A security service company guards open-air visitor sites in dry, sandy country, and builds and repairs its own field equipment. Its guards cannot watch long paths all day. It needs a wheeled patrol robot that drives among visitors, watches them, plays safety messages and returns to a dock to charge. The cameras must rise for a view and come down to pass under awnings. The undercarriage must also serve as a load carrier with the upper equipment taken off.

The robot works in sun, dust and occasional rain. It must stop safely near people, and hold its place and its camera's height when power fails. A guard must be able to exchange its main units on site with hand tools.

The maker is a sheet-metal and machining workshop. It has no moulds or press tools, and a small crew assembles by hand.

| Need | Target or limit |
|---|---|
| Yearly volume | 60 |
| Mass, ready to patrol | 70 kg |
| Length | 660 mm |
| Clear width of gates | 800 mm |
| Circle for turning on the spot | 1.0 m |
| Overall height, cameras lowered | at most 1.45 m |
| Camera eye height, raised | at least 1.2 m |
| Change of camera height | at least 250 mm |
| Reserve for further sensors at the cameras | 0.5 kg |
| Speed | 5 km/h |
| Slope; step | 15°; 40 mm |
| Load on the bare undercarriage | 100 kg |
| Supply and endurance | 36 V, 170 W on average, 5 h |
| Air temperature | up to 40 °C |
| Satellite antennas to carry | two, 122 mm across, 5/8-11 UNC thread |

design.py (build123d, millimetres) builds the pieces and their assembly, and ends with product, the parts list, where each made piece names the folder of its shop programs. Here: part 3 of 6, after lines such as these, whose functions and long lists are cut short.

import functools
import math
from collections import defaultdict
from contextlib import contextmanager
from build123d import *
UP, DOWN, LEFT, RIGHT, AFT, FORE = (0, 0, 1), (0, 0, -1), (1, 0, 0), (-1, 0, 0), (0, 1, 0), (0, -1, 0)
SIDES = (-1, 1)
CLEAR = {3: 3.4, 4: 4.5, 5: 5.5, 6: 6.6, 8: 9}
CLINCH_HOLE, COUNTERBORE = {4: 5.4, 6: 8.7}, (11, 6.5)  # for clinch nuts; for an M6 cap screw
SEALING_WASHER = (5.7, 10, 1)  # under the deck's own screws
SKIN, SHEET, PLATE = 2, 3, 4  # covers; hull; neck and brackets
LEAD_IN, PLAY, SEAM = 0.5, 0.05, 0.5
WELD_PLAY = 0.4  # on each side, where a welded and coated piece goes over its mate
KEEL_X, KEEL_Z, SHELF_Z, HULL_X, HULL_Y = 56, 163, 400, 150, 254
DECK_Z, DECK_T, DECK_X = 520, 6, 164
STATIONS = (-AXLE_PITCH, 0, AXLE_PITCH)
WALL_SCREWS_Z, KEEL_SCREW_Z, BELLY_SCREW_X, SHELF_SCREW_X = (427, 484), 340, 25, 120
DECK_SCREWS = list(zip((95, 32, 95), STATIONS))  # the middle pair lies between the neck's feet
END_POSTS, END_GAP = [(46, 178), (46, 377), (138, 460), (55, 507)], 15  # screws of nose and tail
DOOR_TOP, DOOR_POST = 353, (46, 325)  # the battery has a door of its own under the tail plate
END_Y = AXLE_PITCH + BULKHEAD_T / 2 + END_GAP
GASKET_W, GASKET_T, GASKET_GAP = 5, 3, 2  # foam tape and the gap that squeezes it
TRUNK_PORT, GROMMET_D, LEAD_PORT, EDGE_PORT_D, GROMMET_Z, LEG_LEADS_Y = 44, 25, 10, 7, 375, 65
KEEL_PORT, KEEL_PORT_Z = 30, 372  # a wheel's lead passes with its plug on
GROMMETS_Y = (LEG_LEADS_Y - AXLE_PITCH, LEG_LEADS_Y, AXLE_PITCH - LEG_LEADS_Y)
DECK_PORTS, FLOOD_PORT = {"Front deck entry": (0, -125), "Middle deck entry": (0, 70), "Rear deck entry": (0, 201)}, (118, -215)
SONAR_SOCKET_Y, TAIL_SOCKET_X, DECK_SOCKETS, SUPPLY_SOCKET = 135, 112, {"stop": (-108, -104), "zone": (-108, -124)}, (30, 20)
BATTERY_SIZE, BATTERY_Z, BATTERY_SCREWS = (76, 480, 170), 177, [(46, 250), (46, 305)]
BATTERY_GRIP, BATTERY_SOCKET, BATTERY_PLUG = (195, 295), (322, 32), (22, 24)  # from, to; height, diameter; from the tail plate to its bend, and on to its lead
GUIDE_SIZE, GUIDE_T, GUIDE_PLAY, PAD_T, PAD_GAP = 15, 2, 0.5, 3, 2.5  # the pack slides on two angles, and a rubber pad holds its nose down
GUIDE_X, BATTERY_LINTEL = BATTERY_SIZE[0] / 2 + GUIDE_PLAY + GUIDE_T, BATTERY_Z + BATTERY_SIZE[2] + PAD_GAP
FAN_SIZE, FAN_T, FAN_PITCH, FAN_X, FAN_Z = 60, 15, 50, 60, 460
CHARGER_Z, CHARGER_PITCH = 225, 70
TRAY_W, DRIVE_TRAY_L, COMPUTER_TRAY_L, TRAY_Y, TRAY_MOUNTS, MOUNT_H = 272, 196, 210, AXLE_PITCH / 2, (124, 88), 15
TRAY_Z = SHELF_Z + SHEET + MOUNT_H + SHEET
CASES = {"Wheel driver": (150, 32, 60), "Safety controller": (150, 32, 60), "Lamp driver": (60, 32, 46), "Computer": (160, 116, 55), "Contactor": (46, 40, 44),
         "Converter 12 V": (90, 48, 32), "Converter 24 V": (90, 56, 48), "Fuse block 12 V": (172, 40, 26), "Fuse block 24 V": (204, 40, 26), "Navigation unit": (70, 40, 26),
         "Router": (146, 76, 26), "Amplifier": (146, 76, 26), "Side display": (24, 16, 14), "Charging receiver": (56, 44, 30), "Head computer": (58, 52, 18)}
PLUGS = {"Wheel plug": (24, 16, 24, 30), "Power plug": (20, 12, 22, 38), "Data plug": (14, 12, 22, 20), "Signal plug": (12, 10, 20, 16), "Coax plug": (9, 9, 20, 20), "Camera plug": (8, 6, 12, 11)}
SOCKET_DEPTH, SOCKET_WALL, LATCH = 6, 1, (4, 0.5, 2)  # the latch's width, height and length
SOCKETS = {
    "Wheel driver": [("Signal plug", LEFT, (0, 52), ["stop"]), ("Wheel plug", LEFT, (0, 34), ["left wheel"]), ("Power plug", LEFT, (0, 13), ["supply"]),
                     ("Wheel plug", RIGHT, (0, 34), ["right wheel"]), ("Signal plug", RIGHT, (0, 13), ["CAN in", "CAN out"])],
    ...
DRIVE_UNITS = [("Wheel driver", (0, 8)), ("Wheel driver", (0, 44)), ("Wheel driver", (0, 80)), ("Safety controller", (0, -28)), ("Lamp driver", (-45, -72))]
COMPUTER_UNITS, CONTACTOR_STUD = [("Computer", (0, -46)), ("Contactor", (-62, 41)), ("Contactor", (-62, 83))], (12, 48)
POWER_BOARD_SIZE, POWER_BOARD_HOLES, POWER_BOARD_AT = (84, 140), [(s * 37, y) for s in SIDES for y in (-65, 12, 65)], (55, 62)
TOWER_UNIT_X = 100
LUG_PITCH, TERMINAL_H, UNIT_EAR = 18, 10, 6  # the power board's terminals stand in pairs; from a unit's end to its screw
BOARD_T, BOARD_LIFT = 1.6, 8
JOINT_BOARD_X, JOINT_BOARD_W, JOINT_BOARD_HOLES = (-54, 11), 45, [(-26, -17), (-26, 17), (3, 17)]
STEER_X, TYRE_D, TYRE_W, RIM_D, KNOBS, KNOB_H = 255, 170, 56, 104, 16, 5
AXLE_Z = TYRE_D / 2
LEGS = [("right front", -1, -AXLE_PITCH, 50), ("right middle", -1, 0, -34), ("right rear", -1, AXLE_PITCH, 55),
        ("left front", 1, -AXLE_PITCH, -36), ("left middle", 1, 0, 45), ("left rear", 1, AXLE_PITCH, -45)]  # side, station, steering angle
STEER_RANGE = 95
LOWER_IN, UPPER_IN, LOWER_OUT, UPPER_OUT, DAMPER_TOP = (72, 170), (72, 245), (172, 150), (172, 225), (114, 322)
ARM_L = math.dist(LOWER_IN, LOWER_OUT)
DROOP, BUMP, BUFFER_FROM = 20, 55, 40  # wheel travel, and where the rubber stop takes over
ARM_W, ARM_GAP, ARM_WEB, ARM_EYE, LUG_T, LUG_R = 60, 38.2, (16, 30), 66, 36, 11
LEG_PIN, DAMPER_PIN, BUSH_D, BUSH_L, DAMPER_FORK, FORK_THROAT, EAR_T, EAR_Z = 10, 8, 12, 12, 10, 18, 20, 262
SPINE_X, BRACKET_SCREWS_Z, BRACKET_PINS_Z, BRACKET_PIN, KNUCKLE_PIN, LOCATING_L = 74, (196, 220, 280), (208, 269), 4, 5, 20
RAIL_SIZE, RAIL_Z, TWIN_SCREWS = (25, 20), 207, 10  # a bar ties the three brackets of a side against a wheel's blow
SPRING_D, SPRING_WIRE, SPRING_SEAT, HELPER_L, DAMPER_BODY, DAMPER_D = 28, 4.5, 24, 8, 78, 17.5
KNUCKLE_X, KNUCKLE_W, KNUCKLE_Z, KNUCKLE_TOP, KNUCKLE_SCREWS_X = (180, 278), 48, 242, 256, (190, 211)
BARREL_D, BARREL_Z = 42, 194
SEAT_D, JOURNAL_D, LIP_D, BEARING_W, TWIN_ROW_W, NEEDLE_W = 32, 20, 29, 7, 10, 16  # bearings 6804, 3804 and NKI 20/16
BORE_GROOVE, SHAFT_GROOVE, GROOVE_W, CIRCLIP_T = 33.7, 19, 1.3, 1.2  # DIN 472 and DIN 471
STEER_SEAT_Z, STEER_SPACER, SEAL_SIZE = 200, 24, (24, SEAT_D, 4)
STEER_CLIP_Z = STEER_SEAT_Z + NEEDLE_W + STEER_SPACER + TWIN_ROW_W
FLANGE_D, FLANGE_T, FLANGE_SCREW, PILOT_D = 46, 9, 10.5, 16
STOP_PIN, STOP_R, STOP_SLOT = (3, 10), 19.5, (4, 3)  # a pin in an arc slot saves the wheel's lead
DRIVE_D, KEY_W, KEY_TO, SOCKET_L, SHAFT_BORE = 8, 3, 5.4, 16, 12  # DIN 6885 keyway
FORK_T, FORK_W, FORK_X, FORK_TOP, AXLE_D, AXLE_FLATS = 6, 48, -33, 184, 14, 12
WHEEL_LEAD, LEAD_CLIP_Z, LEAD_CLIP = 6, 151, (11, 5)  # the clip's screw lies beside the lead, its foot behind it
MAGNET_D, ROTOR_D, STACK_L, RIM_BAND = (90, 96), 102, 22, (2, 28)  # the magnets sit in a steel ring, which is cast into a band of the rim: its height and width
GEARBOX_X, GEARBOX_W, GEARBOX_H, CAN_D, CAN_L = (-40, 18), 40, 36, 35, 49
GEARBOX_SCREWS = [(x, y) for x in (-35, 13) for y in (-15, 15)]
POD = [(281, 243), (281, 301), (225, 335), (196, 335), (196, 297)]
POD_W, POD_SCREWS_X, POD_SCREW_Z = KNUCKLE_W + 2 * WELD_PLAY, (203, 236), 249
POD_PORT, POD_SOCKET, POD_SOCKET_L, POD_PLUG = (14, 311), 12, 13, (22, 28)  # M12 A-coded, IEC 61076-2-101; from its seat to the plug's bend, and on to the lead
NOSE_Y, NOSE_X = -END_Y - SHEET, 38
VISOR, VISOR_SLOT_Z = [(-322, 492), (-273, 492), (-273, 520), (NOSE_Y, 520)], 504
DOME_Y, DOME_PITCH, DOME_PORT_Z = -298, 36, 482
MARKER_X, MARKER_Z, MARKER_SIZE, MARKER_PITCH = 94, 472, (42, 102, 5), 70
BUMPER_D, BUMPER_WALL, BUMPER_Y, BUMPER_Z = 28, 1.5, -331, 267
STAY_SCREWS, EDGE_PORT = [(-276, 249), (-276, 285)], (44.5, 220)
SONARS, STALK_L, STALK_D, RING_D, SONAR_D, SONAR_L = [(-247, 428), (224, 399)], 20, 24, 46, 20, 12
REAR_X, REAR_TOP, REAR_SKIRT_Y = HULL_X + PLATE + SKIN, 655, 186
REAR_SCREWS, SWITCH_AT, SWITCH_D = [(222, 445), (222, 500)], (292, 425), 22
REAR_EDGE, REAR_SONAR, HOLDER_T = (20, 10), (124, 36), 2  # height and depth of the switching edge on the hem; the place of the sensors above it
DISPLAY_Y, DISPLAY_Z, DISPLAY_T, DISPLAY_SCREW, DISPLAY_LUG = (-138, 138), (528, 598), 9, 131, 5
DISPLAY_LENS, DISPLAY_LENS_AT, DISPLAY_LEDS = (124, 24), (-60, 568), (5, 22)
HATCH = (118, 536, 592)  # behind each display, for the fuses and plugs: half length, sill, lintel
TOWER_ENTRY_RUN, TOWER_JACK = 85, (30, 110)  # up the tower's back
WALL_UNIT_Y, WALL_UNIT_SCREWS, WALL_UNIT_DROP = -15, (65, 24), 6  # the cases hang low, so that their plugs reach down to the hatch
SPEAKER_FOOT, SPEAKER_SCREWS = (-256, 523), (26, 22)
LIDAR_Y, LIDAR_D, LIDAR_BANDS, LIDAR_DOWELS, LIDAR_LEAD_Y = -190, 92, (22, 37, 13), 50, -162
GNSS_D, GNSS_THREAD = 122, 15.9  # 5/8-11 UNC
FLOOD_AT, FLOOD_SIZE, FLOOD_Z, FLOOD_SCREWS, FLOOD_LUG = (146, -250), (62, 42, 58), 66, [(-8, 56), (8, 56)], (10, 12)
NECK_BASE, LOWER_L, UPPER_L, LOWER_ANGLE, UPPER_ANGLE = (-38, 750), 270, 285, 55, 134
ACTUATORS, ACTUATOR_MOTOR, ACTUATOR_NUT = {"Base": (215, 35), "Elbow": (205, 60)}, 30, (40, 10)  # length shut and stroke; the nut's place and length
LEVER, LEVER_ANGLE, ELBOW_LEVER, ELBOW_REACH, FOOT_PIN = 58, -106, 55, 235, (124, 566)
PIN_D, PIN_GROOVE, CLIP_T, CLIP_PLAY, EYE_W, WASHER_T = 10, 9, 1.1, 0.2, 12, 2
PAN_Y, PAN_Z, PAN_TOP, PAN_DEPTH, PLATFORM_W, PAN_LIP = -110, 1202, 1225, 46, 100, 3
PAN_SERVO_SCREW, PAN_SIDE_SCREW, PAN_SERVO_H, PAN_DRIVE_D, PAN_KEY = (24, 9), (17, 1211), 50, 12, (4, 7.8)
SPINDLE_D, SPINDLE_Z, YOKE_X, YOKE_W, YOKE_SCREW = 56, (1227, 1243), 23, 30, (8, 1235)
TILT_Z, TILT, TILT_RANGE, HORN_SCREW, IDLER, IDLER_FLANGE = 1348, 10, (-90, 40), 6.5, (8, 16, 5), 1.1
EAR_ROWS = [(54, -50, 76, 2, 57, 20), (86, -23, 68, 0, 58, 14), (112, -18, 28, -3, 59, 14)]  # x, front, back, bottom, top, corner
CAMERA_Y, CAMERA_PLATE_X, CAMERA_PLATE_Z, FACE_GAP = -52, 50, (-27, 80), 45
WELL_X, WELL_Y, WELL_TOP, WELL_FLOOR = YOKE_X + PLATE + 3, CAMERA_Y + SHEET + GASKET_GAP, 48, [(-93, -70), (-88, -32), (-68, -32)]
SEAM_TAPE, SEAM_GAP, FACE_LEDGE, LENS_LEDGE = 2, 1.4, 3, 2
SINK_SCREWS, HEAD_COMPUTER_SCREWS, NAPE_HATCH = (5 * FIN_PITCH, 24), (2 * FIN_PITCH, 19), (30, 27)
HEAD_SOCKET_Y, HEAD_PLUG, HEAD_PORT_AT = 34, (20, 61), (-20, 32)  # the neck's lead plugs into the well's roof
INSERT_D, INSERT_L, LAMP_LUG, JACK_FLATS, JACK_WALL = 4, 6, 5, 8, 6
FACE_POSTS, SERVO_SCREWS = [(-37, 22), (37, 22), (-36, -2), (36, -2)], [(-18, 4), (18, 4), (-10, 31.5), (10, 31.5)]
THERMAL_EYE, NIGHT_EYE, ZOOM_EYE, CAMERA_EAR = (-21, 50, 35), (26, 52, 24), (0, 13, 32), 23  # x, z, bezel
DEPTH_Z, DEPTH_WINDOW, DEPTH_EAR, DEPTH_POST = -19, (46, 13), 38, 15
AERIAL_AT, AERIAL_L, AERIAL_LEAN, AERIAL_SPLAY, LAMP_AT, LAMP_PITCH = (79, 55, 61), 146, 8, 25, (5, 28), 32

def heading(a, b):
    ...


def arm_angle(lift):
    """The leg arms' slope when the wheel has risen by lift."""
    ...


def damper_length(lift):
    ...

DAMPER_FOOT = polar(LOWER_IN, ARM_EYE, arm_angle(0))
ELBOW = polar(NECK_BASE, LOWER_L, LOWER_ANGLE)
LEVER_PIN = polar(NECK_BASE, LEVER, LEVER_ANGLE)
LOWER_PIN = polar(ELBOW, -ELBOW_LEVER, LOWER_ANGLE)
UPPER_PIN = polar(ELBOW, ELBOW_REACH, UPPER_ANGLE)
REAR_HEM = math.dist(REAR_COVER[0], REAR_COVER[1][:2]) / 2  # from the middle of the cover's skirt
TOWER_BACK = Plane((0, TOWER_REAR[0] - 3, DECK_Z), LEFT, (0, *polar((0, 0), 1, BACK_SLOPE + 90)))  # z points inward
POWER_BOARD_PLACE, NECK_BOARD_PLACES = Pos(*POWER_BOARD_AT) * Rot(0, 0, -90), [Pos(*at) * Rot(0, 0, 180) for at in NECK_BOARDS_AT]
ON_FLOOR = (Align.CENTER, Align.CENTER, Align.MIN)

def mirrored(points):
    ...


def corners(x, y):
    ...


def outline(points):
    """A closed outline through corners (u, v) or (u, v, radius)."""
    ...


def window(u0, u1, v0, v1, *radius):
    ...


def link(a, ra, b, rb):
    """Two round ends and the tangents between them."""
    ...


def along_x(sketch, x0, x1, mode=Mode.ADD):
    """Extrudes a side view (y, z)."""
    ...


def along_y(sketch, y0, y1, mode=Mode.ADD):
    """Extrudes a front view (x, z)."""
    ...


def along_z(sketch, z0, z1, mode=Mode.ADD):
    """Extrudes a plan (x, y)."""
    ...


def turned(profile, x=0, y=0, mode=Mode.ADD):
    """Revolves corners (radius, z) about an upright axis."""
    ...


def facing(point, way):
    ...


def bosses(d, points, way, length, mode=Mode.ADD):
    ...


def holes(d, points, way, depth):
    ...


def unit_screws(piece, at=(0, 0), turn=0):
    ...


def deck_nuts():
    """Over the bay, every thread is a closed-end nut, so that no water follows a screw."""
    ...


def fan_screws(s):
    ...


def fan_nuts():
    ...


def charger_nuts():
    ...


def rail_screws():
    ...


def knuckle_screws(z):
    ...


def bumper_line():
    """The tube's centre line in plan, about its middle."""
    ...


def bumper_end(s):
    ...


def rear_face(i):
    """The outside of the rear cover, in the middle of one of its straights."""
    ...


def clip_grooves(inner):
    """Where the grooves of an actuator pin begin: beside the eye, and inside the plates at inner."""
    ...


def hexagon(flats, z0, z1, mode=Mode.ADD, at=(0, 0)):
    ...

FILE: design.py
def make_steering_output():  # with its key, worm wheel and encoder magnet
    r = DRIVE_D / 2 - 0.015
    with BuildPart() as output:
        turned([(0, -17), (r, -17), (r, 10.1), (14, 10.1), (14, 23.9), (r, 23.9), (r, GEARBOX_H + 2.5), (3, GEARBOX_H + 2.5), (3, GEARBOX_H + 5), (0, GEARBOX_H + 5)])
        along_z(window(0, KEY_TO - 0.2, 0.015 - KEY_W / 2, KEY_W / 2 - 0.015), -16, -3)
    return output.part


# ---- Coil-over damper: x runs from the top eye to the foot

ROD_REACH = damper_length(-DROOP) - DAMPER_BODY + 10


def make_damper_body():
    floor = damper_length(BUMP) - ROD_REACH
    with BuildPart() as body:
        along_y(link((0, 0), 8, (14, 0), 6), 0.1 - DAMPER_FORK / 2, DAMPER_FORK / 2 - 0.1)
        bosses(DAMPER_D, [(17, 0, 0)], LEFT, DAMPER_BODY - 17)
        bosses(SPRING_D, [(SPRING_SEAT, 0, 0)], RIGHT, 3)
        holes(14.1, [(floor, 0, 0)], LEFT, DAMPER_BODY - 5 - floor)
        holes(8.1, [(DAMPER_BODY, 0, 0)], RIGHT, 6)
        holes(DAMPER_PIN + 0.02, [(0, -DAMPER_FORK, 0)], AFT, 2 * DAMPER_FORK)
    return body.part


def make_damper_rod():
    with BuildPart() as rod:
        bosses(15, [(0, 0.1 - ARM_GAP / 2, 0)], AFT, ARM_GAP - 0.2)
        bosses(8, [(-5, 0, 0)], RIGHT, ROD_REACH - 5)
        bosses(14, [(-ROD_REACH, 0, 0)], LEFT, 5)
        bosses(SPRING_D, [(-SPRING_SEAT, 0, 0)], LEFT, 3)
        holes(DAMPER_PIN + 0.02, [(0, -ARM_GAP, 0)], AFT, 2 * ARM_GAP)
    return rod.part


# ---- Neck actuator: x runs from the case's eye to the rod's, the pins lie along z

def make_actuator_case(kind):
    (_, stroke), (start, nut) = ACTUATORS[kind], ACTUATOR_NUT
    with BuildPart() as case:
        along_z(link((0, 0), 10, (14, 0), 9), -EYE_W / 2, EYE_W / 2)
        along_x(link((0, 0), 12, (ACTUATOR_MOTOR, 0), 19), 12, 24)
        bosses(22, [(24, 0, 0)], LEFT, 141)
        holes(18.1, [(start, 0, 0)], LEFT, stroke + nut)
        holes(15.1, [(start, 0, 0)], LEFT, 125)
        holes(PIN_D, [(0, 0, -EYE_W)], UP, 2 * EYE_W)
    return case.part


def make_actuator_motor():
    with BuildPart() as motor:
        bosses(37, [(24, ACTUATOR_MOTOR, 0)], LEFT, 112)
        fillet(motor.faces().sort_by(Axis.X)[-1].edges(), 8)
    return motor.part


def make_actuator_rod(kind):
    tail = ACTUATOR_NUT[0] - ACTUATORS[kind][0]
    with BuildPart() as rod:
        along_z(link((0, 0), 9, (-14, 0), 4), -EYE_W / 2, EYE_W / 2)
        bosses(15, [(tail, 0, 0)], LEFT, -tail - 11)
        bosses(18, [(tail, 0, 0)], LEFT, ACTUATOR_NUT[1])  # the screw's nut
        holes(PIN_D, [(0, 0, -EYE_W)], UP, 2 * EYE_W)
    return rod.part


# ---- Head drives, cameras and lamps

def make_pan_servo():
    with BuildPart() as servo:
        along_z(window(-28, 28, -18, 18, 4), -3, 0)
        along_z(window(-19, 19, -18, 18, 6), -PAN_SERVO_H, 0)
        holes(PAN_DRIVE_D + 0.1, [(0, 0)], DOWN, PAN_SERVO_H)
        holes(26, [(0, 0, -6)], DOWN, 8)
        holes(CLEAR[3], corners(*PAN_SERVO_SCREW), DOWN, 3)
        holes(3, [(s * 11, 0, -PAN_SERVO_H) for s in SIDES], UP, 8)
    return servo.part


def make_pan_output():
    r, (key_w, key_to) = PAN_DRIVE_D / 2 - 0.015, PAN_KEY
    with BuildPart() as output:
        turned([(3.5, 18), (r, 18), (r, -6.1), (12.5, -6.1), (12.5, -13.9), (r, -13.9), (r, 2 - PAN_SERVO_H), (3.5, 2 - PAN_SERVO_H)])
        along_z(window(4.5, key_to - 0.2, 0.015 - key_w / 2, key_w / 2 - 0.015), 3, 17)
    return output.part


def make_slip_ring():
    with BuildPart() as ring:
        along_z(link((-11, 0), 6.5, (11, 0), 6.5), -2, 0)
        bosses(12.5, [(0, 0)], DOWN, 22)
        holes(7.1, [(0, 0)], DOWN, 18)
        holes(CLEAR[3], [(s * 11, 0) for s in SIDES], DOWN, 2)
    return ring.part


def make_tilt_servo():
    half, front, (y, z) = YOKE_X - 2, CAMERA_Y + SHEET, LAMP_AT
    with BuildPart() as servo:
        along_x(outline([(front, 0), (front + 12, 0), (front + 24, z - 15), (y + 14, z - 15, 8), (y + 14, z + 16, 8), (front, z + 16)]), -half, half)
        bosses(IDLER[0] + 2, [(-half, y, z)], RIGHT, 2 - IDLER_FLANGE)
        bosses(IDLER[0], [(-half, y, z)], RIGHT, IDLER[2] + 2)
        holes(24.1, [(half, y, z)], RIGHT, 6)
        for s in SIDES:  # beside its mounting pad, the cameras' screws have room for their tips
            along_y(window(s * (half - 5), s * half, 10, z + 16), front, front + SKIN, Mode.SUBTRACT)
        holes(3, [(u, front, v) for u, v in SERVO_SCREWS], AFT, 8)
    return servo.part


def make_tilt_horn():
    with BuildPart() as horn:
        bosses(24, [(YOKE_X, 0, 0)], RIGHT, 7.95)
        holes(3, [(YOKE_X, *p) for p in corners(HORN_SCREW, HORN_SCREW)], RIGHT, 6)
    return horn.part


LENS_Z, COLLAR_Z = FACE_GAP + SHEET + 4, FACE_GAP - GASKET_GAP


def make_camera(bezel):
    r, collar = bezel / 2, bezel / 2 + LENS_LEDGE
    with BuildPart() as camera:
        along_z(window(-CAMERA_EAR - 3.5, CAMERA_EAR + 3.5, -4, 4, 2), 0, SHEET)
        along_z(window(-14, 14, -14, 14, 3), 0, 28)
        turned([(0, 28), (10, 28), (10, COLLAR_Z - 6), (collar, COLLAR_Z - 2), (collar, COLLAR_Z), (r, COLLAR_Z), (r, LENS_Z - 1), (r - 1, LENS_Z), (r - 4, LENS_Z), (r - 4, LENS_Z - 3), (0, LENS_Z - 3)])
        holes(CLEAR[3], [(s * CAMERA_EAR, 0) for s in SIDES], UP, SHEET)
    return camera.part


def make_camera_window(bezel):
    with BuildPart() as pane:
        turned([(0, LENS_Z - 3), (bezel / 2 - 4, LENS_Z - 3), (bezel / 2 - 4, LENS_Z - 2), (bezel / 6, LENS_Z - 0.5), (0, LENS_Z - 0.5)])
    return pane.part


def make_depth_camera():
    w, h = DEPTH_WINDOW[0] / 2, DEPTH_WINDOW[1] / 2
    with BuildPart() as camera:
        along_z(window(-DEPTH_EAR - 4, DEPTH_EAR + 4, -h, h, 3), DEPTH_POST, DEPTH_POST + SHEET)
        along_z(window(-w, w, -h, h, 3), DEPTH_POST, LENS_Z - 2)
        along_z(window(-w - LENS_LEDGE, w + LENS_LEDGE, -h - LENS_LEDGE, h + LENS_LEDGE, 5), COLLAR_Z - 2, COLLAR_Z)
        holes(CLEAR[3], [(s * DEPTH_EAR, 0, DEPTH_POST) for s in SIDES], UP, SHEET)
    return camera.part


def make_head_computer():
    with BuildPart() as computer:
        case("Head computer")
        holes(3, corners(*HEAD_COMPUTER_SCREWS), UP, 7)
    return computer.part


def make_head_lamp():
    _, a, b, low, high, r = EAR_ROWS[-1]
    with BuildPart() as lamp:
        with BuildSketch():
            RectangleRounded(b - a, high - low, r)
        extrude(amount=22)
        fillet(lamp.edges().group_by(Axis.Z)[-1], 11)
        for d, z in ((CLEAR[3], 0), (6.5, LAMP_LUG)):
            holes(d, [(0, s * LAMP_PITCH / 2, z) for s in SIDES], UP, 22)
    return lamp.part


def make_aerial_jack():
    with BuildPart() as jack:
        hexagon(JACK_FLATS, -JACK_WALL - 3, -JACK_WALL)
        bosses(6.35, [(0, 0, -JACK_WALL)], UP, JACK_WALL + 8)
    return jack.part


def make_aerial_plug():
    with BuildPart() as plug:
        hexagon(JACK_FLATS, 3, 11)
        bosses(5, [(0, 0, 11)], UP, 12)
        holes(6.35, [(0, 0)], UP, 8)  # SMA, 1/4-36 UNS
    return plug.part


def make_head_aerial():
    with BuildPart() as aerial:
        bosses(12, [(0, 0, 3)], UP, 9)
        with Locations(Pos(0, 0, 8) * Rot(0, AERIAL_LEAN, 0)):
            Cone(7, 5.5, AERIAL_L - 8, align=ON_FLOOR)
        fillet(aerial.edges().sort_by(Axis.Z)[-1], 4)
        holes(6.35, [(0, 0)], UP, 8)  # SMA, 1/4-36 UNS
    return aerial.part


# ---- Sensors, lamps and electrics of the body

def socket_rows(piece):
    """For each row of a unit's sockets, its plug and the sockets' places by name."""
    length, width, height = CASES[piece]
    faces = {LEFT: Plane((length / 2, 0, 0), AFT, LEFT), RIGHT: Plane((-length / 2, 0, 0), FORE, RIGHT), FORE: Plane((0, -width / 2, 0), LEFT, FORE), UP: Plane.XY.offset(height)}
    return [(plug, {name: faces[face].location * Pos(u + (i - (len(names) - 1) / 2) * PLUGS[plug][3], v) for i, name in enumerate(names)}) for plug, face, (u, v), names in SOCKETS[piece]]


def plug_nose(plug, play=0):
    """What goes into the socket."""
    x, y = (size / 2 - SOCKET_WALL + play for size in PLUGS[plug][:2])
    wide, high, long = LATCH
    with BuildPart() as nose:
        along_z(window(-x, x, -y, y), -SOCKET_DEPTH - play, 0)
        along_x(outline([(y, -SOCKET_DEPTH), (y + high, long + play - SOCKET_DEPTH), (y, long + play - SOCKET_DEPTH)]), -wide / 2 - play, wide / 2 + play)
    return nose.part


def make_plug(plug):
    with BuildPart() as housing:
        Box(*PLUGS[plug][:3], align=ON_FLOOR)
        add(plug_nose(plug))
    return housing.part


def case(piece):
    """A unit's case with its sockets."""
    length, width, height = CASES[piece]
    along_z(window(-length / 2, length / 2, -width / 2, width / 2, 2), 0, height)
    for plug, places in socket_rows(piece):
        nose = plug_nose(plug, 2 * PLAY)
        with Locations(*places.values()):
            add(nose, mode=Mode.SUBTRACT)


def make_unit(piece):  # a cased unit with two ears
    reach = CASES[piece][0] / 2 + 2 * UNIT_EAR - 1
    with BuildPart() as unit:
        case(piece)
        along_z(window(-reach, reach, -10, 10, 3), 0, 2)
        holes(CLEAR[4], unit_screws(piece), UP, 2)
    return unit.part


def make_computer():  # its fins lie along the fans' draught
    _, width, height = CASES["Computer"]
    with BuildPart() as computer:
        add(make_unit("Computer"))
        with Locations((0, 0, height)):
            with GridLocations(10, 0, 15, 1):
                Box(6, width, 32, mode=Mode.SUBTRACT)
    return computer.part


def make_converter(piece):
    length, width, height = CASES[piece]
    with BuildPart() as converter:
        add(make_unit(piece))
        with Locations(*[(0, s * y, height) for s in SIDES for y in range(12, width // 2 - 2, 8)]):
            Box(length, 4, 20, mode=Mode.SUBTRACT)
    return converter.part


def make_contactor():
    (x, z), (_, width, height) = CONTACTOR_STUD, CASES["Contactor"]
    with BuildPart() as contactor:
        add(make_unit("Contactor"))
        along_z(window(-1, 1, -width / 2, width / 2), height, z + 6)
        for s in SIDES:  # two M5 studs with their nuts
            bosses(5, [(s * x, 0, height)], UP, z + 6 - height)
            hexagon(8, height, z + 3, at=(s * x, 0))
    return contactor.part


def make_fuse_block(piece):  # each fuse lies beside its socket, under a lid on the hatch's side
    (plug, _, (x, y), names), height = SOCKETS[piece][0], CASES[piece][2]
    with BuildPart() as block:
        add(make_unit(piece))
        with BuildSketch(Plane((x, -y, height))):
            RectangleRounded(len(names) * PLUGS[plug][3] - 2, 16, 2)
        extrude(amount=4)
    return block.part


def wall_unit_screws():
    return [(x, y + WALL_UNIT_DROP, 0) for x, y in corners(*WALL_UNIT_SCREWS)]


def make_wall_unit(piece):
    with BuildPart() as unit:
        case(piece)
        holes(4, wall_unit_screws(), UP, 8)
    return unit.part

def make_battery():  # it slides in on its guides, and is drawn by its handle
    (w, length, h), back, (z, d) = BATTERY_SIZE, END_Y - END_GAP, BATTERY_SOCKET
    ((x, low), (_, high)), (foot, top) = BATTERY_SCREWS, BATTERY_GRIP
    with BuildPart() as battery:
        along_y(window(-w / 2, w / 2, BATTERY_Z, BATTERY_Z + h, 7), back - length, back)
        chamfer(battery.faces().sort_by(Axis.Y)[0].edges(), 3)
        along_y(window(-x - 6, x + 6, low - 10, high + 10, 4), back, back + SHEET)
        along_y(window(4 - w / 2, w / 2 - 4, foot, top, 6), back - 30, back + SHEET, Mode.SUBTRACT)  # room for the fingers
        along_x(outline([(back, foot - 10), (back + 12, foot - 10, 6), (back + 12, top + 5, 4), (back, top + 5)]), -7, 7)
        bosses(d, [(0, back, z)], AFT, END_GAP + 8)
        holes(d - 8, [(0, END_Y + 8, z)], FORE, 15)
        holes(CLEAR[5], [(at, back, z) for at, z in mirrored(BATTERY_SCREWS)], AFT, SHEET)
    return battery.part


def make_battery_plug():  # outside the door, where a hand reaches it under the cover's hem
    (z, d), (bend, arm) = BATTERY_SOCKET, BATTERY_PLUG
    with BuildPart() as elbow:
        bosses(d - 8, [(0, END_Y + 8, z)], FORE, 14)
        bosses(d, [(0, END_Y + 8, z)], AFT, bend + 4)
        bosses(18, [(0, END_Y + bend, z)], RIGHT, arm)
    return elbow.part


def make_fan():
    with BuildPart() as fan:
        with BuildSketch():
            RectangleRounded(FAN_SIZE, FAN_SIZE, 4)
            Circle(FAN_SIZE / 2 - 2, mode=Mode.SUBTRACT)
            Circle(13)
            with PolarLocations(20, 7):
                Rectangle(18, 5)
        extrude(amount=FAN_T)
        holes(CLEAR[4], corners(FAN_PITCH / 2, FAN_PITCH / 2), UP, FAN_T)
    return fan.part


def make_charging_receiver():
    with BuildPart() as receiver:
        along_z(window(-42, 42, -22, 22, 4), 0, 4)
        case("Charging receiver")
        for s in SIDES:
            along_z(window(-24, 24, s * 11 - 5, s * 11 + 5, 2), 30, 33)
        holes(CLEAR[4], [(s * CHARGER_PITCH / 2, 0) for s in SIDES], UP, 4)
    return receiver.part


def make_main_switch():
    with BuildPart() as switch:
        turned([(0, -36), (18, -36), (18, -SKIN), (SWITCH_D / 2, -SKIN), (SWITCH_D / 2, 8), (8, 8), (8, 13), (0, 13)])
        along_z(window(-9, 9, -3, 3, 2), 13, 26)
    return switch.part


def make_stop_button():
    with BuildPart() as button:
        turned([(0, -28), (7, -28), (7, -9.5), (8, -9.5), (8, 0), (10, 0), (10, 5), (6.5, 5), (6.5, 13), (15, 13, 1.5), (15, 27, 7), (0, 27)])
    return button.part


def make_whip_aerial():
    with BuildPart() as aerial:
        turned([(0, -9), (3.175, -9), (3.175, 0), (12, 0), (12, 4), (4, 14), (3, 42), (1.25, 44), (1.25, 125), (3, 127), (3, 139), (1.25, 141), (1.25, 180), (0, 180)])
    return aerial.part


def make_gnss_antenna():
    r = GNSS_D / 2
    with BuildPart() as antenna:
        turned([(GNSS_THREAD / 2, 0), (22, 0), (26, 8), (40, 11), (44, 18), (r, 22, 3), (r, 33, 6), (30, 54, 60), (0, 54), (0, 18), (GNSS_THREAD / 2, 18)])
    return antenna.part


def make_lidar_base():
    with BuildPart() as base:
        Cylinder(LIDAR_D / 2, LIDAR_BANDS[0], align=ON_FLOOR)
        Cylinder(LIDAR_D / 2 - 4, sum(LIDAR_BANDS[:2]), align=ON_FLOOR)
        bosses(LIDAR_D, [(0, 0, sum(LIDAR_BANDS))], DOWN, LIDAR_BANDS[2])
        fillet(base.edges().sort_by(Axis.Z)[-1], 5)
        bosses(4, [(s * LIDAR_DOWELS / 2, 0) for s in SIDES], DOWN, 3)
        holes(6, [(0, 0)], UP, 10)
    return base.part


def make_dome_sensor():
    with BuildPart() as dome:
        along_z(window(-26, 26, -22, 22, 6), -14, 0)
        turned([(0, -14), (21, -14), (21, -42, 20), (0, -42)])
        holes(3, [(s * DOME_PITCH / 2, 0) for s in SIDES], DOWN, 8)
    return dome.part


def make_sonar():
    with BuildPart() as sonar:
        Cylinder(SONAR_D / 2 - 0.1, SONAR_L, align=ON_FLOOR)
        chamfer(sonar.edges().sort_by(Axis.Z)[-1], 1)
    return sonar.part


def make_marker_light():
    w, h, t = MARKER_SIZE
    with BuildPart() as light:
        along_y(window(-w / 2, w / 2, -h / 2, h / 2, 2), -t, 0)
        holes(3, [(0, 0, s * MARKER_PITCH / 2) for s in SIDES], FORE, 4)
    return light.part


def make_floodlight():
    w, deep, h = FLOOD_SIZE
    low, high, lugs = FLOOD_Z - h / 2, FLOOD_Z + h / 2, [(x, 0, FLOOD_Z + z) for x, z in corners(w / 2 - 3, h / 2 - 3)]
    with BuildPart() as lamp:
        along_y(window(-w / 2, w / 2, low, high, 8), 0, deep)
        chamfer(lamp.faces().sort_by(Axis.Y)[-1].edges(), 7)
        with Locations((0, deep, FLOOD_Z)):
            with GridLocations(8, 0, 6, 1):
                Box(4, 28, h, mode=Mode.SUBTRACT)  # cooling fins
        bosses(FLOOD_LUG[0], lugs, AFT, FLOOD_LUG[1])
        along_y(window(5 - w / 2, w / 2 - 5, low + 5, high - 5, 6), 0, 4, Mode.SUBTRACT)
        bosses(5, lugs, FORE, 1.5)  # the heads of the bezel's screws
        along_x(outline([(6, 3), (32, 3), (25, low), (11, low)]), -12, 12)  # swivel bracket
        bosses(12, [(-17, 18, low - 12)], LEFT, 34)
        along_z(window(-15, 15, 4, FLOOD_SCREWS[0][1] + 7, 4), 0, 3)
        holes(CLEAR[4], FLOOD_SCREWS, UP, 3)
    return lamp.part


def make_floodlight_lens():
    w, _, h = FLOOD_SIZE
    with BuildPart() as lens:
        along_y(window(5 - w / 2, w / 2 - 5, FLOOD_Z + 5 - h / 2, FLOOD_Z - 5 + h / 2, 6), 1, 4)
        bosses(12, [(15 * i, 1, FLOOD_Z + 14 * j) for i in (-1, 0, 1) for j in (-1, 0, 1)], FORE, 1)
    return lens.part


def make_side_display():  # its back lies on z = 0, with a socket that reaches into the hatch
    half, high = (DISPLAY_Y[1] - DISPLAY_Y[0]) / 2, (DISPLAY_Z[1] - DISPLAY_Z[0]) / 2
    with BuildPart() as display:
        along_x(outline([(-high, 0), (3 - high, -DISPLAY_T), (high - 9, -DISPLAY_T), (high, 0)]), -half, half)
        along_z(window(12 - half, half - 12, 12 - high, high - 16, 4), -DISPLAY_T, 1 - DISPLAY_T, Mode.SUBTRACT)
        holes(CLEAR[4] + 0.5, [(s * DISPLAY_SCREW, 0, 0) for s in SIDES], DOWN, DISPLAY_T)
        holes(9, [(s * DISPLAY_SCREW, 0, -DISPLAY_LUG) for s in SIDES], DOWN, DISPLAY_T)
        case("Side display")
    return display.part


def make_display_lens():
    count, pitch = DISPLAY_LEDS
    with BuildPart() as lens:
        with BuildSketch():
            RectangleRounded(*DISPLAY_LENS, 5)
        extrude(amount=2)
        with GridLocations(pitch, 0, count, 1):
            Cylinder(5, 3, align=ON_FLOOR)
    return lens.part


def make_speaker():
    with BuildPart() as speaker:
        along_z(outline([(x, y, 4) for x, y in mirrored([(31, -27), (31, 27)])]), -8, 0)
        turned([(0, -8), (25, -8), (16, -18), (16, -28), (0, -28)])
        turned([(0, 0), (24, 0), (8, -7), (0, -5)], mode=Mode.SUBTRACT)
        holes(3, corners(*SPEAKER_SCREWS), DOWN, 8)
    return speaker.part


def make_safety_edge():
    with BuildPart() as edge:
        with BuildSketch(bumper_end(1)):
            with Locations((-6, 9)):
                Circle(12)
            Circle(BUMPER_D / 2 + 0.03, mode=Mode.SUBTRACT)
        sweep(path=bumper_line())
    return edge.part


def make_rear_safety_edge():  # on the rear cover's hem
    high, deep = REAR_EDGE
    with BuildPart() as edge:
        along_x(outline([(REAR_HEM, 0), (REAR_HEM, deep, 6), (REAR_HEM - high, deep, 6), (REAR_HEM - high, 0)]), SKIN - REAR_X, REAR_X - SKIN)
    return edge.part


# ---- Assembly: where each copy lies, what it moves with, and when it goes in

PLACES, BODIES, BENCHES = defaultdict(list), defaultdict(list, chassis=[]), [[]]
JOINS, JOINTS, LOOPS, STOPS, SPRINGS, BENDS, DRIVES, WHEELS, CABLES = [], [], [], [], [], [], [], [], []
HERE, TIED_BEND, FREE_BEND = Location(), 3.2, 8  # a cable's radius, in its own diameters


class Frame:
    """A frame of reference on one body of the robot."""

    def __init__(self, place=HERE, body="chassis"):
        self.place, self.body = place, body

    def at(self, place=HERE, body=None):
        return Frame(self.place * place, body or self.body)

    def point(self, *p):
        return [round(v, 3) for v in (self.place * Pos(*p)).position]

    def way(self, way):
        return [round(v, 6) for v in (self.place * Pos(*way)).position - self.place.position]

    def via(self, *points):
        return [(self.body, self.point(*p)) for p in points]

    def add(self, piece, place=HERE):
        PLACES[piece].append(self.place * place)
        BODIES[self.body].append(f"{piece}-{len(PLACES[piece])}")
        return BODIES[self.body][-1]

    def step(self, names, way=None, travel=40):
        """way: where the copies come from, or a list of moves from their place outward."""
        route = {"path": [self.way(move) for move in way]} if isinstance(way, list) else {"from": self.way(way), "travel": travel} if way else {}
        BENCHES[-1].append({"put": names, **route})
        return names

    def put(self, piece, way=None, travel=40, place=HERE, join=None):
        name = self.step([self.add(piece, place)], way, travel)[0]
        if join:
            JOINS.append([name, *join])
        return name

    def fasten(self, piece, points, way, travel=25, join=None):
        """Screws, nuts, bushes or washers that come in along their own axes."""
        names = self.step([self.add(piece, facing(p, way)) for p in points], way, travel)
        JOINS.extend([name, *join] for name in names if join)
        return names

    @contextmanager
    def group(self, name, way, travel=40):
        """What is put inside is built aside, and then brought in as one."""
        BENCHES.append([])
        yield
        steps = BENCHES.pop()
        BENCHES[-1].append({"group": name, "steps": steps})
        self.step([f"@{name}"], way, travel)

    def joint(self, name, on, axis, at=(0, 0, 0), kind="hinge", **more):
        JOINTS.append({"name": name, "type": kind, "on": on.body, "moves": self.body, "at": self.point(*at), "axis": self.way(axis), **more})

    def loop(self, other, axis, at=(0, 0, 0)):
        LOOPS.append({"between": [self.body, other.body], "at": self.point(*at), "axis": self.way(axis)})


CHASSIS = Frame()
DRIVE_TRAY, COMPUTER_TRAY, DECK = CHASSIS.at(Pos(0, -TRAY_Y, TRAY_Z)), CHASSIS.at(Pos(0, TRAY_Y, TRAY_Z)), CHASSIS.at(Pos(0, 0, DECK_Z))


def copies(piece, shape):
    return [place * shape for place in PLACES[piece]]


def drive(joint, by, rated, peak, speed, brake=True):
    DRIVES.append({"joint": joint, "by": by, "rated": rated, "peak": peak, "speed": speed, "brake": brake})


def cable(d, bends, finish="black rubber"):
    """Straight runs with rounded corners; each bend is (body, point). Into the first bend on another body it hangs in one free bow."""
    spots = [Vector(p) for _, p in bends]
    runs = [b - a for a, b in zip(spots, spots[1:])]
    turns = [0, *[math.tan(math.radians(a.get_angle(b)) / 2) for a, b in zip(runs, runs[1:])], 0]
    room = [run.length / max(a + b, 0.001) for run, a, b in zip(runs, turns, turns[1:])]
    points = [(bends[0][0], spots[0], runs[0])]
    for i, (body, _) in enumerate(bends[1:-1], 1):
        reach = turns[i] * min(d * (TIED_BEND if body in (CHASSIS.body, YOKE.body, HEAD.body) else FREE_BEND), *room[i - 1:i + 1])
        points += [(body, spots[i] + run.normalized() * s * reach, run) for s, run in zip(SIDES, runs[i - 1:]) if s > 0 or body == bends[i - 1][0]]
    points.append((bends[-1][0], spots[-1], runs[-1]))
    points = [a for a, b in zip(points, points[1:]) if (b[1] - a[1]).length > 0.5] + points[-1:]
    CABLES.append({"d": d, "finish": finish, "through": [[body, [round(v, 2) for v in p], [round(v, 3) for v in run.normalized()]] for body, p, run in points]})


def bearing(kind, housing, join, shaft, place, travel=20):
    """Fixes a bearing in its seat; its shaft is a sliding fit, and is held endwise."""
    outer, _ = housing.at(place).step([housing.add(f"{kind} outer ring", place), housing.at(body=shaft.body).add(f"{kind} inner ring", place)], UP, travel)
    JOINS.append([outer, *join])


def fit_board(frame, piece, places):
    frame.fasten("Board standoff", [(*p, 0) for p in places], UP)
    frame.put(piece, UP, place=Pos(0, 0, BOARD_LIFT))
    frame.fasten("Screw M3x6", [(*p, BOARD_LIFT + BOARD_T) for p in places], UP)


def clinch(frame, sheet, points, way, m=4):  # the sheet flows into each nut's knurl and groove
    frame.fasten(f"Clinch nut M{m}", points, way, join=(sheet, "press"))


def fit_unit(frame, screw, piece, at, turn=0):
    seat = frame.at(Pos(*at) * Rot(0, 0, turn))
    seat.put(piece, UP, 70)
    seat.fasten(screw, [(*p, 2) for p in unit_screws(piece)], UP)


def on_unit(copy):
    """A unit's frame, and its rows of sockets."""
    piece, _, number = copy.rpartition("-")
    return Frame(PLACES[piece][int(number) - 1], next(body for body, names in BODIES.items() if copy in names)), socket_rows(piece)


def through_hatch(seat, lift):
    """A plug's way out of the tower: off its socket, clear of the hatch's end, and out at the side."""
    (x, y, _), end = seat.point(0, 0, 0), HATCH[0] - 12
    return [seat.way((0, 0, lift)), *[(0, math.copysign(end, y) - y, 0)] * (abs(y) > end), (math.copysign(90, x), 0, 0)]


def mate_plugs(copy, hatch_lift=None):
    frame, rows = on_unit(copy)
    for plug, places in rows:
        seats = [frame.at(place) for place in places.values()]
        way = through_hatch(seats[0], hatch_lift) if hatch_lift else tuple(seats[0].way(UP))
        JOINS.extend([name, copy, "snap"] for name in CHASSIS.step([seat.add(plug) for seat in seats], way, 2 * SOCKET_DEPTH))


def plug_in(*pieces):
    for piece in pieces:
        for number, _ in enumerate(PLACES[piece], 1):
            mate_plugs(f"{piece}-{number}")


def fit_socket(seat, wall, piece="Sensor socket", way=DOWN):
    seat.put(piece, way, 22)
    seat.put(f"{piece} nut", UP, 22, Pos(0, 0, wall))


def keel_entry(side, y):
    return "Keel entry", side.at(Plane((KEEL_X, y, KEEL_PORT_Z), DOWN, LEFT).location)


def keel_socket(side, end):
    return CHASSIS.at(facing((side * (KEEL_X - SHEET), end * SONAR_SOCKET_Y, GROMMET_Z), (side, 0, 0)))


def deck_socket(name):
    return DECK.at(Pos(*DECK_SOCKETS[name], -DECK_T))


def behind_tower(x, run, out=0):
    return CHASSIS.at(TOWER_BACK.location * Pos(x, run, -out) * Rot(180, 0, 90))


def tower_entry(side):
    return "Tower entry", behind_tower(side * TOWER_UNIT_X, TOWER_ENTRY_RUN)


def deck_entry(piece):
    return piece, CHASSIS.at(Pos(*DECK_PORTS[piece], DECK_Z))


FRONT_PORT, MIDDLE_PORT, REAR_PORT = map(deck_entry, DECK_PORTS)
TAIL_PORT = "Tail entry", CHASSIS.at(Plane((0, END_Y + SHEET, FAN_Z), DOWN, AFT).location)
GUARD_SEAT, SUPPLY_SEAT = (CHASSIS.at(Plane((s * TAIL_SOCKET_X, END_Y, FAN_Z), UP, AFT).location) for s in SIDES)
COAX_SEAT = behind_tower(*TOWER_JACK, JACK_WALL - SKIN)
SUPPLY_PLUG = CHASSIS.at(Pos(TAIL_SOCKET_X, SUPPLY_SOCKET[1] - 8, FAN_Z) * Rot(0, -90, 0) * Pos(0, 0, -BATTERY_SOCKET[0]))  # a second battery plug, pointing down
REAR_SKIRT = CHASSIS.at(rear_face(0).location)


def fit_entry(port, wall):
    piece, frame = port
    frame.put(piece, UP, 25, join=(wall, "snap"))


def fit_hull():
    hull = CHASSIS
    hull.put("Belly plate")
    bulkheads = hull.step([hull.add("Bulkhead", Pos(0, y, 0)) for y in STATIONS], UP)
    hull.fasten("Screw M5x14", [(s * BELLY_SCREW_X, y, KEEL_Z - SHEET) for s in SIDES for y in STATIONS], DOWN)
    for side in (hull, hull.at(Rot(0, 0, 180))):
        wall = side.put("Hull side", LEFT, 110)
        side.fasten("Screw M5x14", [(KEEL_X, y, KEEL_SCREW_Z) for y in STATIONS], LEFT)
        side.fasten("Screw M5x14", [(SHELF_SCREW_X, y, SHELF_Z) for y in STATIONS], DOWN)
        for y in GROMMETS_Y:
            fit_entry(keel_entry(side, y), wall)
        guide = side.put("Battery guide", AFT, 510, Plane((GUIDE_X, 0, BATTERY_Z - GUIDE_T), RIGHT, AFT).location)
        JOINS.extend([guide, bulkhead, "glue"] for bulkhead in bulkheads)
    for corner in corners(1, 1):
        fit_socket(keel_socket(*corner), SHEET)
    hull.put("Battery pad", DOWN, place=Pos(0, STATIONS[0], BATTERY_LINTEL - PAD_T), join=(bulkheads[0], "glue"))


def fit_bushes(frame, lug, pivots):
    for s in SIDES:
        frame.fasten("Pivot bush", [(x, s * LUG_T / 2, z) for x, z in pivots], (0, s, 0), join=(lug, "press"))


def fit_wheel(name, fork):
    axle = fork.at(Pos(0, 0, AXLE_Z) * Plane.YZ.location)
    wheel, stack = axle.at(body=f"{name} wheel"), Pos(0, 0, -STACK_L / 2)
    fixed = [axle.add("Hub motor stator"), axle.add("Hub motor axle"), axle.add("Hub motor encoder board", Pos(0, 0, 1)), axle.add("Hub motor brake")]
    turning = [wheel.add("Hub motor rotor magnets", stack), wheel.add("Tyre"), wheel.add("Hub motor rim"), wheel.add("Hub motor back iron", stack), wheel.add("Hub motor cover"),
               wheel.add("Hub motor bearing", Pos(0, 0, 13)), wheel.add("Hub motor bearing", Pos(0, 0, -25))]  # their inner rings stay with the axle
    axle.step(fixed + turning, UP, 80)
    axle.fasten("Axle nut", [(0, 0, FORK_X - FORK_T)], DOWN, 15)
    clip = fork.at(Plane((FORK_X - FORK_T, LEAD_CLIP[0], LEAD_CLIP_Z), FORE, RIGHT).location)
    clip.put("Lead clip", UP, 15)
    clip.put("Screw M4x6", UP, 15, Pos(0, 0, 1))
    wheel.joint(wheel.body, fork, UP)
    drive(wheel.body, [fixed[0], turning[0]], 6, 15, 940)
    WHEELS.append([wheel.body, turning[1]])


def pod_port(knuckle, way=AFT):
    return knuckle.at(Plane((POD[-1][0] + SKIN, *POD_PORT), way, RIGHT).location)


def fit_steering(name, knuckle, angle):
    axis = knuckle.at(Pos(STEER_X, 0, 0))
    fork = axis.at(Rot(0, 0, angle), f"{name} fork")
    housing = knuckle.put("Knuckle")
    bearing("Bearing 3804", axis, (housing, "press"), fork, facing((0, 0, STEER_CLIP_Z), DOWN), 65)
    axis.put("Bearing spacer", DOWN, 60, Pos(0, 0, STEER_SEAT_Z + NEEDLE_W))
    fork.put("Inner spacer", DOWN, 60, Pos(0, 0, STEER_SEAT_Z + NEEDLE_W + STEER_SPACER / 2))
    bearing("Needle bearing", axis, (housing, "press"), fork, facing((0, 0, STEER_SEAT_Z + NEEDLE_W), DOWN), 30)
    axis.put("Bore circlip", DOWN, place=Pos(0, 0, STEER_SEAT_Z - PLAY - CIRCLIP_T), join=(housing, "snap"))
    axis.put("Shaft seal", DOWN, place=Pos(0, 0, BARREL_Z), join=(housing, "press"))
    with fork.group(f"{name} fork", DOWN, 70):
        shaft = fork.put("Steering shaft")
        stop = fork.put("Stop pin", UP, place=Pos(STOP_R, 0, BARREL_Z + STOP_SLOT[1] - STOP_PIN[1] - 0.5), join=(shaft, "press"))
        fork.put("Wheel fork", DOWN)
        fork.fasten("Screw M5x14", [(*p, FORK_TOP - FORK_T) for p in corners(FLANGE_SCREW, FLANGE_SCREW)], DOWN)
    fork.put("Shaft circlip", UP, place=Pos(0, 0, STEER_CLIP_Z + PLAY), join=(shaft, "snap"))
    with knuckle.group(f"{name} upright", [(0, 0, -12), (-60, 0, 0)]):
        upright = knuckle.put("Upright")
        fit_bushes(knuckle, upright, (LOWER_OUT, UPPER_OUT))
        knuckle.fasten("Knuckle pin", [(x, 0, KNUCKLE_Z - LOCATING_L / 2) for x in KNUCKLE_SCREWS_X], UP, join=(upright, "press"))
    knuckle.fasten("Cap screw M6x20", knuckle_screws(KNUCKLE_TOP - COUNTERBORE[1]), UP, 30)
    face = Pos(0, 0, KNUCKLE_TOP)
    motor = axis.step([axis.add("Steering motor", face), fork.add("Steering motor shaft", face)], UP)
    axis.fasten("Cap screw M4x40", [(*p, KNUCKLE_TOP + GEARBOX_H - 3) for p in GEARBOX_SCREWS], UP, 50)
    fit_board(axis.at(Pos(0, 0, KNUCKLE_TOP + GEARBOX_H)), "Joint board", JOINT_BOARD_HOLES)
    knuckle.put("Pod seal", RIGHT, 45, join=(motor[0], "glue"))
    with knuckle.group(f"{name} pod", UP, 80):  # TIG welded, then coated
        roof = knuckle.put("Pod roof")
        for s in SIDES:
            knuckle.put("Pod cheek", (0, s, 0), place=Pos(0, s * (POD_W + SKIN) / 2 - SKIN / 2, 0), join=(roof, "weld"))
        fit_socket(pod_port(knuckle), SKIN, "Pod socket")
    for s in SIDES:
        knuckle.fasten("Screw M3x8", [(x, s * (POD_W / 2 + SKIN), POD_SCREW_Z) for x in POD_SCREWS_X], (0, s, 0))
    fork.joint(f"{name} steering", knuckle, UP, (0, 0, STEER_SEAT_Z), range=[-STEER_RANGE - angle, STEER_RANGE - angle])
    STOPS.extend({"joint": f"{name} steering", "at": s * STEER_RANGE - angle, "between": [stop, housing]} for s in SIDES)
    drive(f"{name} steering", motor, 5, 10, 90)  # it holds by its self-locking worm
    fit_wheel(name, fork)
    return fork


def on_hull(side, station):
    return CHASSIS.at(Pos(0, station, 0) * Rot(0, 0, 90 - 90 * side))


def fit_brackets():
    for name, side, station, _ in LEGS:
        leg = on_hull(side, station)
        leg.fasten("Bracket pin", [(KEEL_X - (SHEET + LOCATING_L) / 2, 0, z) for z in BRACKET_PINS_Z], LEFT, join=(f"Bulkhead-{STATIONS.index(station) + 1}", "press"))
        with leg.group(f"{name} bracket", LEFT, 100):
            fit_bushes(leg, leg.put("Leg bracket"), (LOWER_IN, UPPER_IN))
        leg.fasten("Cap screw M6x25", [(SPINE_X - COUNTERBORE[1], 0, z) for z in BRACKET_SCREWS_Z], LEFT, 45)
    for side in SIDES:
        rail = on_hull(side, 0).at(Pos(SPINE_X + RAIL_SIZE[0] / 2, 0, RAIL_Z))
        rail.put("Leg rail", LEFT, 60)
        rail.fasten("Cap screw M8x40", [(RAIL_SIZE[0] / 2, y, 0) for y in rail_screws()], LEFT, 50)


def fit_leg(name, side, station, angle):
    leg = on_hull(side, station)
    out = side if station > 0 else -side if station < 0 else -1  # the way that the pins' heads face
    on_pivot = lambda p, slope, body: leg.at(Pos(p[0], 0, p[1]) * Rot(0, -slope, 0), f"{name} {body}")
    lower, upper = on_pivot(LOWER_IN, arm_angle(0), "lower arm"), on_pivot(UPPER_IN, arm_angle(0), "upper arm")
    lean = heading(DAMPER_TOP, DAMPER_FOOT)
    damper, rod, knuckle = on_pivot(DAMPER_TOP, lean, "damper"), on_pivot(DAMPER_FOOT, lean, "damper rod"), leg.at(body=f"{name} knuckle")

    def pin(frame, screw, nut, x, z=0, width=ARM_W):
        frame.fasten(screw, [(x, -out * width / 2, z)], (0, out, 0), width + 20)
        frame.fasten(nut, [(x, -out * width / 2, z)], (0, -out, 0), 18)

    lower.joint(f"{name} suspension", leg, FORE, range=[round(arm_angle(lift) - arm_angle(0), 1) for lift in (-DROOP, BUMP)])
    upper.joint(f"{name} upper pivot", leg, FORE)
    knuckle.joint(f"{name} outer pivot", lower, FORE, (LOWER_OUT[0], 0, LOWER_OUT[1]))
    damper.joint(f"{name} damper eye", leg, FORE)
    rod.joint(f"{name} damper stroke", damper, LEFT, kind="slide", range=[round(damper_length(lift) - damper_length(0), 1) for lift in (BUMP, -DROOP)])
    upper.loop(knuckle, FORE, (ARM_L, 0, 0))
    rod.loop(lower, FORE)
    upper.put("Leg arm", LEFT, 70)
    pin(upper, "Pivot screw", "Lock nut M8", 0)
    unit = damper.step([damper.add("Damper body"), rod.add("Damper rod"), damper.at(body=leg.body).add("Damper spring", facing((SPRING_SEAT + HELPER_L, 0, 0), LEFT)),
                        rod.add("Damper bump stop", facing((-SPRING_SEAT, 0, 0), RIGHT)), damper.add("Damper helper coil", facing((SPRING_SEAT, 0, 0), LEFT))], LEFT, 110)
    BENDS.append([unit[3], unit[0]])
    # the helper coil lies shut under the robot's weight, and keeps the spring seated when the wheel hangs
    # the spring sits on the damper's two collars and swings with them
    SPRINGS.append({"copy": unit[2], "from": [damper.body, damper.point(SPRING_SEAT + HELPER_L, 0, 0)], "to": [rod.body, rod.point(-SPRING_SEAT, 0, 0)]})
    pin(leg, "Damper top screw", "Lock nut M6", *DAMPER_TOP, EAR_T)
    lower.put("Leg arm", DOWN)
    pin(lower, "Pivot screw", "Lock nut M8", 0)
    pin(lower, "Damper foot screw", "Lock nut M6", ARM_EYE)
    with leg.group(f"{name} wheel unit", LEFT, 60):
        fork = fit_steering(name, knuckle, angle)
    for arm in (lower, upper):
        pin(arm, "Pivot screw", "Lock nut M8", ARM_L)
    pod_port(knuckle, (0, -out, 0)).put("Pod plug", UP, 15)
    return leg, knuckle, fork, side, station, -out


def fit_tray(frame, piece, units, boards):
    with frame.group(piece.lower(), UP, 130):
        clinch(frame, frame.put(piece), [(*p, -SHEET) for cased in units for p in unit_screws(*cased)], DOWN)
        frame.step([frame.add("Rubber mount", Pos(*p, -SHEET - MOUNT_H)) for p in corners(*TRAY_MOUNTS)], DOWN)
        frame.fasten("Screw M4x8", corners(*TRAY_MOUNTS), UP)
        for board, screws, place in boards:
            fit_board(frame.at(place), board, screws)
        for cased in units:
            fit_unit(frame, "Screw M4x8", *cased)
    frame.fasten("Lock nut M4", [(*p, SHELF_Z - TRAY_Z) for p in corners(*TRAY_MOUNTS)], DOWN, 15)


def end_screws(s, posts):
    CHASSIS.fasten("Screw M5x12", [(x, s * (END_Y + SHEET), z) for x, z in mirrored(posts)], (0, s, 0))


def fit_bay():
    """The bay is wired, and its lugs are torqued, from above while the deck is off."""
    hull = CHASSIS
    fit_tray(DRIVE_TRAY, "Drive tray", DRIVE_UNITS, [("Joint board", JOINT_BOARD_HOLES, place) for place in NECK_BOARD_PLACES])
    fit_tray(COMPUTER_TRAY, "Computer tray", COMPUTER_UNITS, [("Power board", POWER_BOARD_HOLES, POWER_BOARD_PLACE)])
    for s, posts in zip(SIDES, (END_POSTS, [*END_POSTS, DOOR_POST])):
        hull.fasten("End standoff", [(x, s * (END_Y - END_GAP), z) for x, z in mirrored(posts)], (0, s, 0))
    with hull.group("tail", AFT, 40):
        tail = hull.put("Tail plate")
        clinch(hull, tail, fan_nuts(), FORE)
        hull.put("Tail gasket", FORE, place=Pos(0, END_Y - GASKET_T, 0), join=(tail, "glue"))
        fit_entry(TAIL_PORT, tail)
        fit_socket(SUPPLY_SEAT, SHEET, "Supply socket")
        fit_socket(GUARD_SEAT, SHEET)
        for s in SIDES:  # both blow filtered air in; it sweeps both trays and leaves through the nose
            hull.put("Fan", AFT, place=Plane((s * FAN_X, END_Y + SHEET, FAN_Z), LEFT, AFT).location)
            hull.fasten("Screw M4x20", [(x, END_Y + SHEET + FAN_T, z) for x, z in fan_screws(s)], AFT)
    end_screws(1, END_POSTS[1:])
    plug_in("Wheel driver", "Safety controller", "Computer", "Contactor")


def fit_deck():
    screws = mirrored(DECK_SCREWS)
    with DECK.group("deck", [(0, -GASKET_GAP, 0), (0, 0, 40)]):
        deck = CHASSIS.put("Deck")
        for m, places in deck_nuts().items():
            DECK.fasten(f"Blind clinch nut M{m}", [(*p, -DECK_T) for p in places], DOWN, join=(deck, "press"))
        for name in DECK_SOCKETS:
            fit_socket(deck_socket(name), DECK_T)
    DECK.fasten("Sealing washer", [(*p, 0) for p in screws], UP)
    DECK.fasten("Screw M5x16", [(*p, SEALING_WASHER[2]) for p in screws], UP)
    DECK.fasten("Deck grommet", [(*p, 0) for p in mirrored([FLOOD_PORT])], UP, join=(deck, "snap"))
    for port in (FRONT_PORT, MIDDLE_PORT):
        fit_entry(port, deck)


def fit_battery():
    hull = CHASSIS
    hull.put("Battery", AFT, 510)
    hull.fasten("Screw M5x14", [(x, END_Y - END_GAP + SHEET, z) for x, z in mirrored(BATTERY_SCREWS)], AFT)
    with hull.group("battery door", AFT, 40):
        door = hull.put("Battery door")
        clinch(hull, door, charger_nuts(), FORE)
        hull.put("Door gasket", FORE, place=Pos(0, END_Y - GASKET_T, 0), join=(door, "glue"))
        hull.fasten("Battery grommet", [(0, END_Y + SHEET, BATTERY_SOCKET[0])], AFT, join=(door, "snap"))
        hull.put("Charging receiver", AFT, place=Plane((0, END_Y + SHEET, CHARGER_Z), LEFT, AFT).location)
        hull.fasten("Screw M4x10", [(s * CHARGER_PITCH / 2, END_Y + SHEET + 4, CHARGER_Z) for s in SIDES], AFT)
    end_screws(1, [END_POSTS[0], DOOR_POST])
    plug_in("Charging receiver")


def fit_nose():
    hull = CHASSIS
    with hull.group("nose", FORE, 40):  # TIG welded, then coated
        shield = hull.put("Nose shield")
        for s, x in zip(SIDES, (-NOSE_X, NOSE_X - SHEET)):
            with hull.group(f"nose cheek {s}", FORE, 30):
                cheek = hull.put("Nose cheek", place=Pos(x, 0, 0), join=(shield, "weld"))
                clinch(hull, cheek, [(s * (NOSE_X - SHEET), *p) for p in STAY_SCREWS], (-s, 0, 0), 6)
        for piece in ("Lower nose strip", "Upper nose strip", "Visor"):
            strip = hull.put(piece, FORE, 70)
            JOINS.extend([strip, f"Nose cheek-{n}", "weld"] for n in (1, 2))
        for piece, (x, z) in (("Nose grommet", (0, DOME_PORT_Z)), ("Sensor grommet", EDGE_PORT)):
            hull.fasten(piece, [(x, -END_Y, z)], AFT, join=(shield, "snap"))
        hull.put("End gasket", AFT, place=Pos(0, -END_Y, 0), join=(shield, "glue"))
        hull.put("Dome sensor", FORE, 60, Pos(0, DOME_Y, VISOR[0][1] - SKIN))
        hull.fasten("Screw M3x8", [(s * DOME_PITCH / 2, DOME_Y, VISOR[0][1]) for s in SIDES], UP)
        hull.step([hull.add("Marker light", Pos(s * MARKER_X, NOSE_Y, MARKER_Z)) for s in SIDES], FORE)
        hull.fasten("Screw M3x6", [(x, -END_Y, MARKER_Z + z) for x, z in corners(MARKER_X, MARKER_PITCH / 2)], AFT)
    end_screws(-1, END_POSTS)
    bumper, inner = hull.at(Pos(0, BUMPER_Y, BUMPER_Z)), NOSE_X + WELD_PLAY
    with hull.group("bumper", FORE, 60):  # MAG welded, then coated
        tube = bumper.put("Bumper tube")
        for x in (-inner - PLATE, inner):
            hull.put("Bumper stay", AFT, place=Pos(x, 0, 0), join=(tube, "weld"))
        bumper.put("Safety edge", (0, -0.832, -0.555), join=(tube, "glue"))
        for s in SIDES:
            bumper.at(bumper_end(s).location).put("Bumper cap", UP, join=(tube, "glue"))
    for s in SIDES:
        hull.fasten("Screw M6x12", [(s * (inner + PLATE), *p) for p in STAY_SCREWS], (s, 0, 0), 14)


def on_neck(point, angle, body):
    """A frame in the neck's middle plane: x along the link, y toward its front, z along the pivots."""
    return CHASSIS.at(Pos(0, *point) * Plane.YZ.location * Rot(0, 0, angle), body)


def beside(s, inner):
    return Pos(0, 0, inner if s > 0 else -inner - PLATE)


FOOT = on_neck((0, 0), 0, "chassis")
LOWER_LINK, UPPER_LINK = on_neck(NECK_BASE, LOWER_ANGLE, "lower link"), on_neck(ELBOW, UPPER_ANGLE, "upper link")
BASE_ACTUATOR = on_neck(LEVER_PIN, heading(LEVER_PIN, FOOT_PIN), "base actuator").at(Rot(180, 0, 0))
ELBOW_ACTUATOR = on_neck(LOWER_PIN, heading(LOWER_PIN, UPPER_PIN), "elbow actuator")
CARRIER = CHASSIS.at(Pos(0, PAN_Y, 0), "head carrier")
YOKE = CARRIER.at(body="yoke")
HEAD = CARRIER.at(Pos(0, 0, TILT_Z) * Rot(TILT, 0, 0) * Pos(0, -LAMP_AT[0], -LAMP_AT[1]), "head")
HEAD_PORT = "Head entry", HEAD.at(Plane((*HEAD_PORT_AT, WELL_TOP), LEFT, DOWN).location)
HEAD_SEAT = HEAD.at(Plane((0, HEAD_SOCKET_Y, WELL_TOP + SKIN), AFT, DOWN).location)


def fit_truss_plate(frame, piece, s, inner, shafts):
    """One side plate with its flanged bearings bonded in from the inside."""
    plate = frame.put(piece, place=beside(s, inner))
    for u, shaft in shafts:
        bearing("Neck bearing", frame, (plate, "glue"), shaft, facing((u, 0, s * inner), (0, 0, -s)))


def fit_actuator(kind, case, on, far, length, ends):
    rod, (shut, stroke) = case.at(Pos(length, 0, 0), f"{case.body} rod"), ACTUATORS[kind]
    unit = FOOT.step([case.add(f"{kind} actuator"), rod.add(f"{kind} actuator rod"), case.add(f"{kind} actuator motor")], UP, 70)
    case.joint(f"{case.body} eye", on, UP)
    rod.joint(f"{case.body} stroke", case, LEFT, kind="slide", range=[round(shut + out - length, 2) for out in (0, stroke)])
    rod.loop(far, UP)
    STOPS.extend({"joint": f"neck {kind.lower()}", "at": end, "between": unit[:2]} for end in ends)
    return unit[:2]  # it holds by its self-locking screw

def fit_clips(body, pin, angle, inner):
    clips = on_neck(pin, angle, body)
    clips.step([clips.add("Pin clip", Pos(0, 0, z + PLAY / 2)) for z in clip_grooves(inner)], RIGHT, 20)


def fit_shaft_end(frame, point, s, outer):
    """Clamps plate, spacer and inner ring against the shaft's shoulder."""
    frame.fasten("Pivot washer", [(*point, s * outer)], (0, 0, s))
    frame.fasten("Screw M5x12", [(*point, s * (outer + WASHER_T))], (0, 0, s))
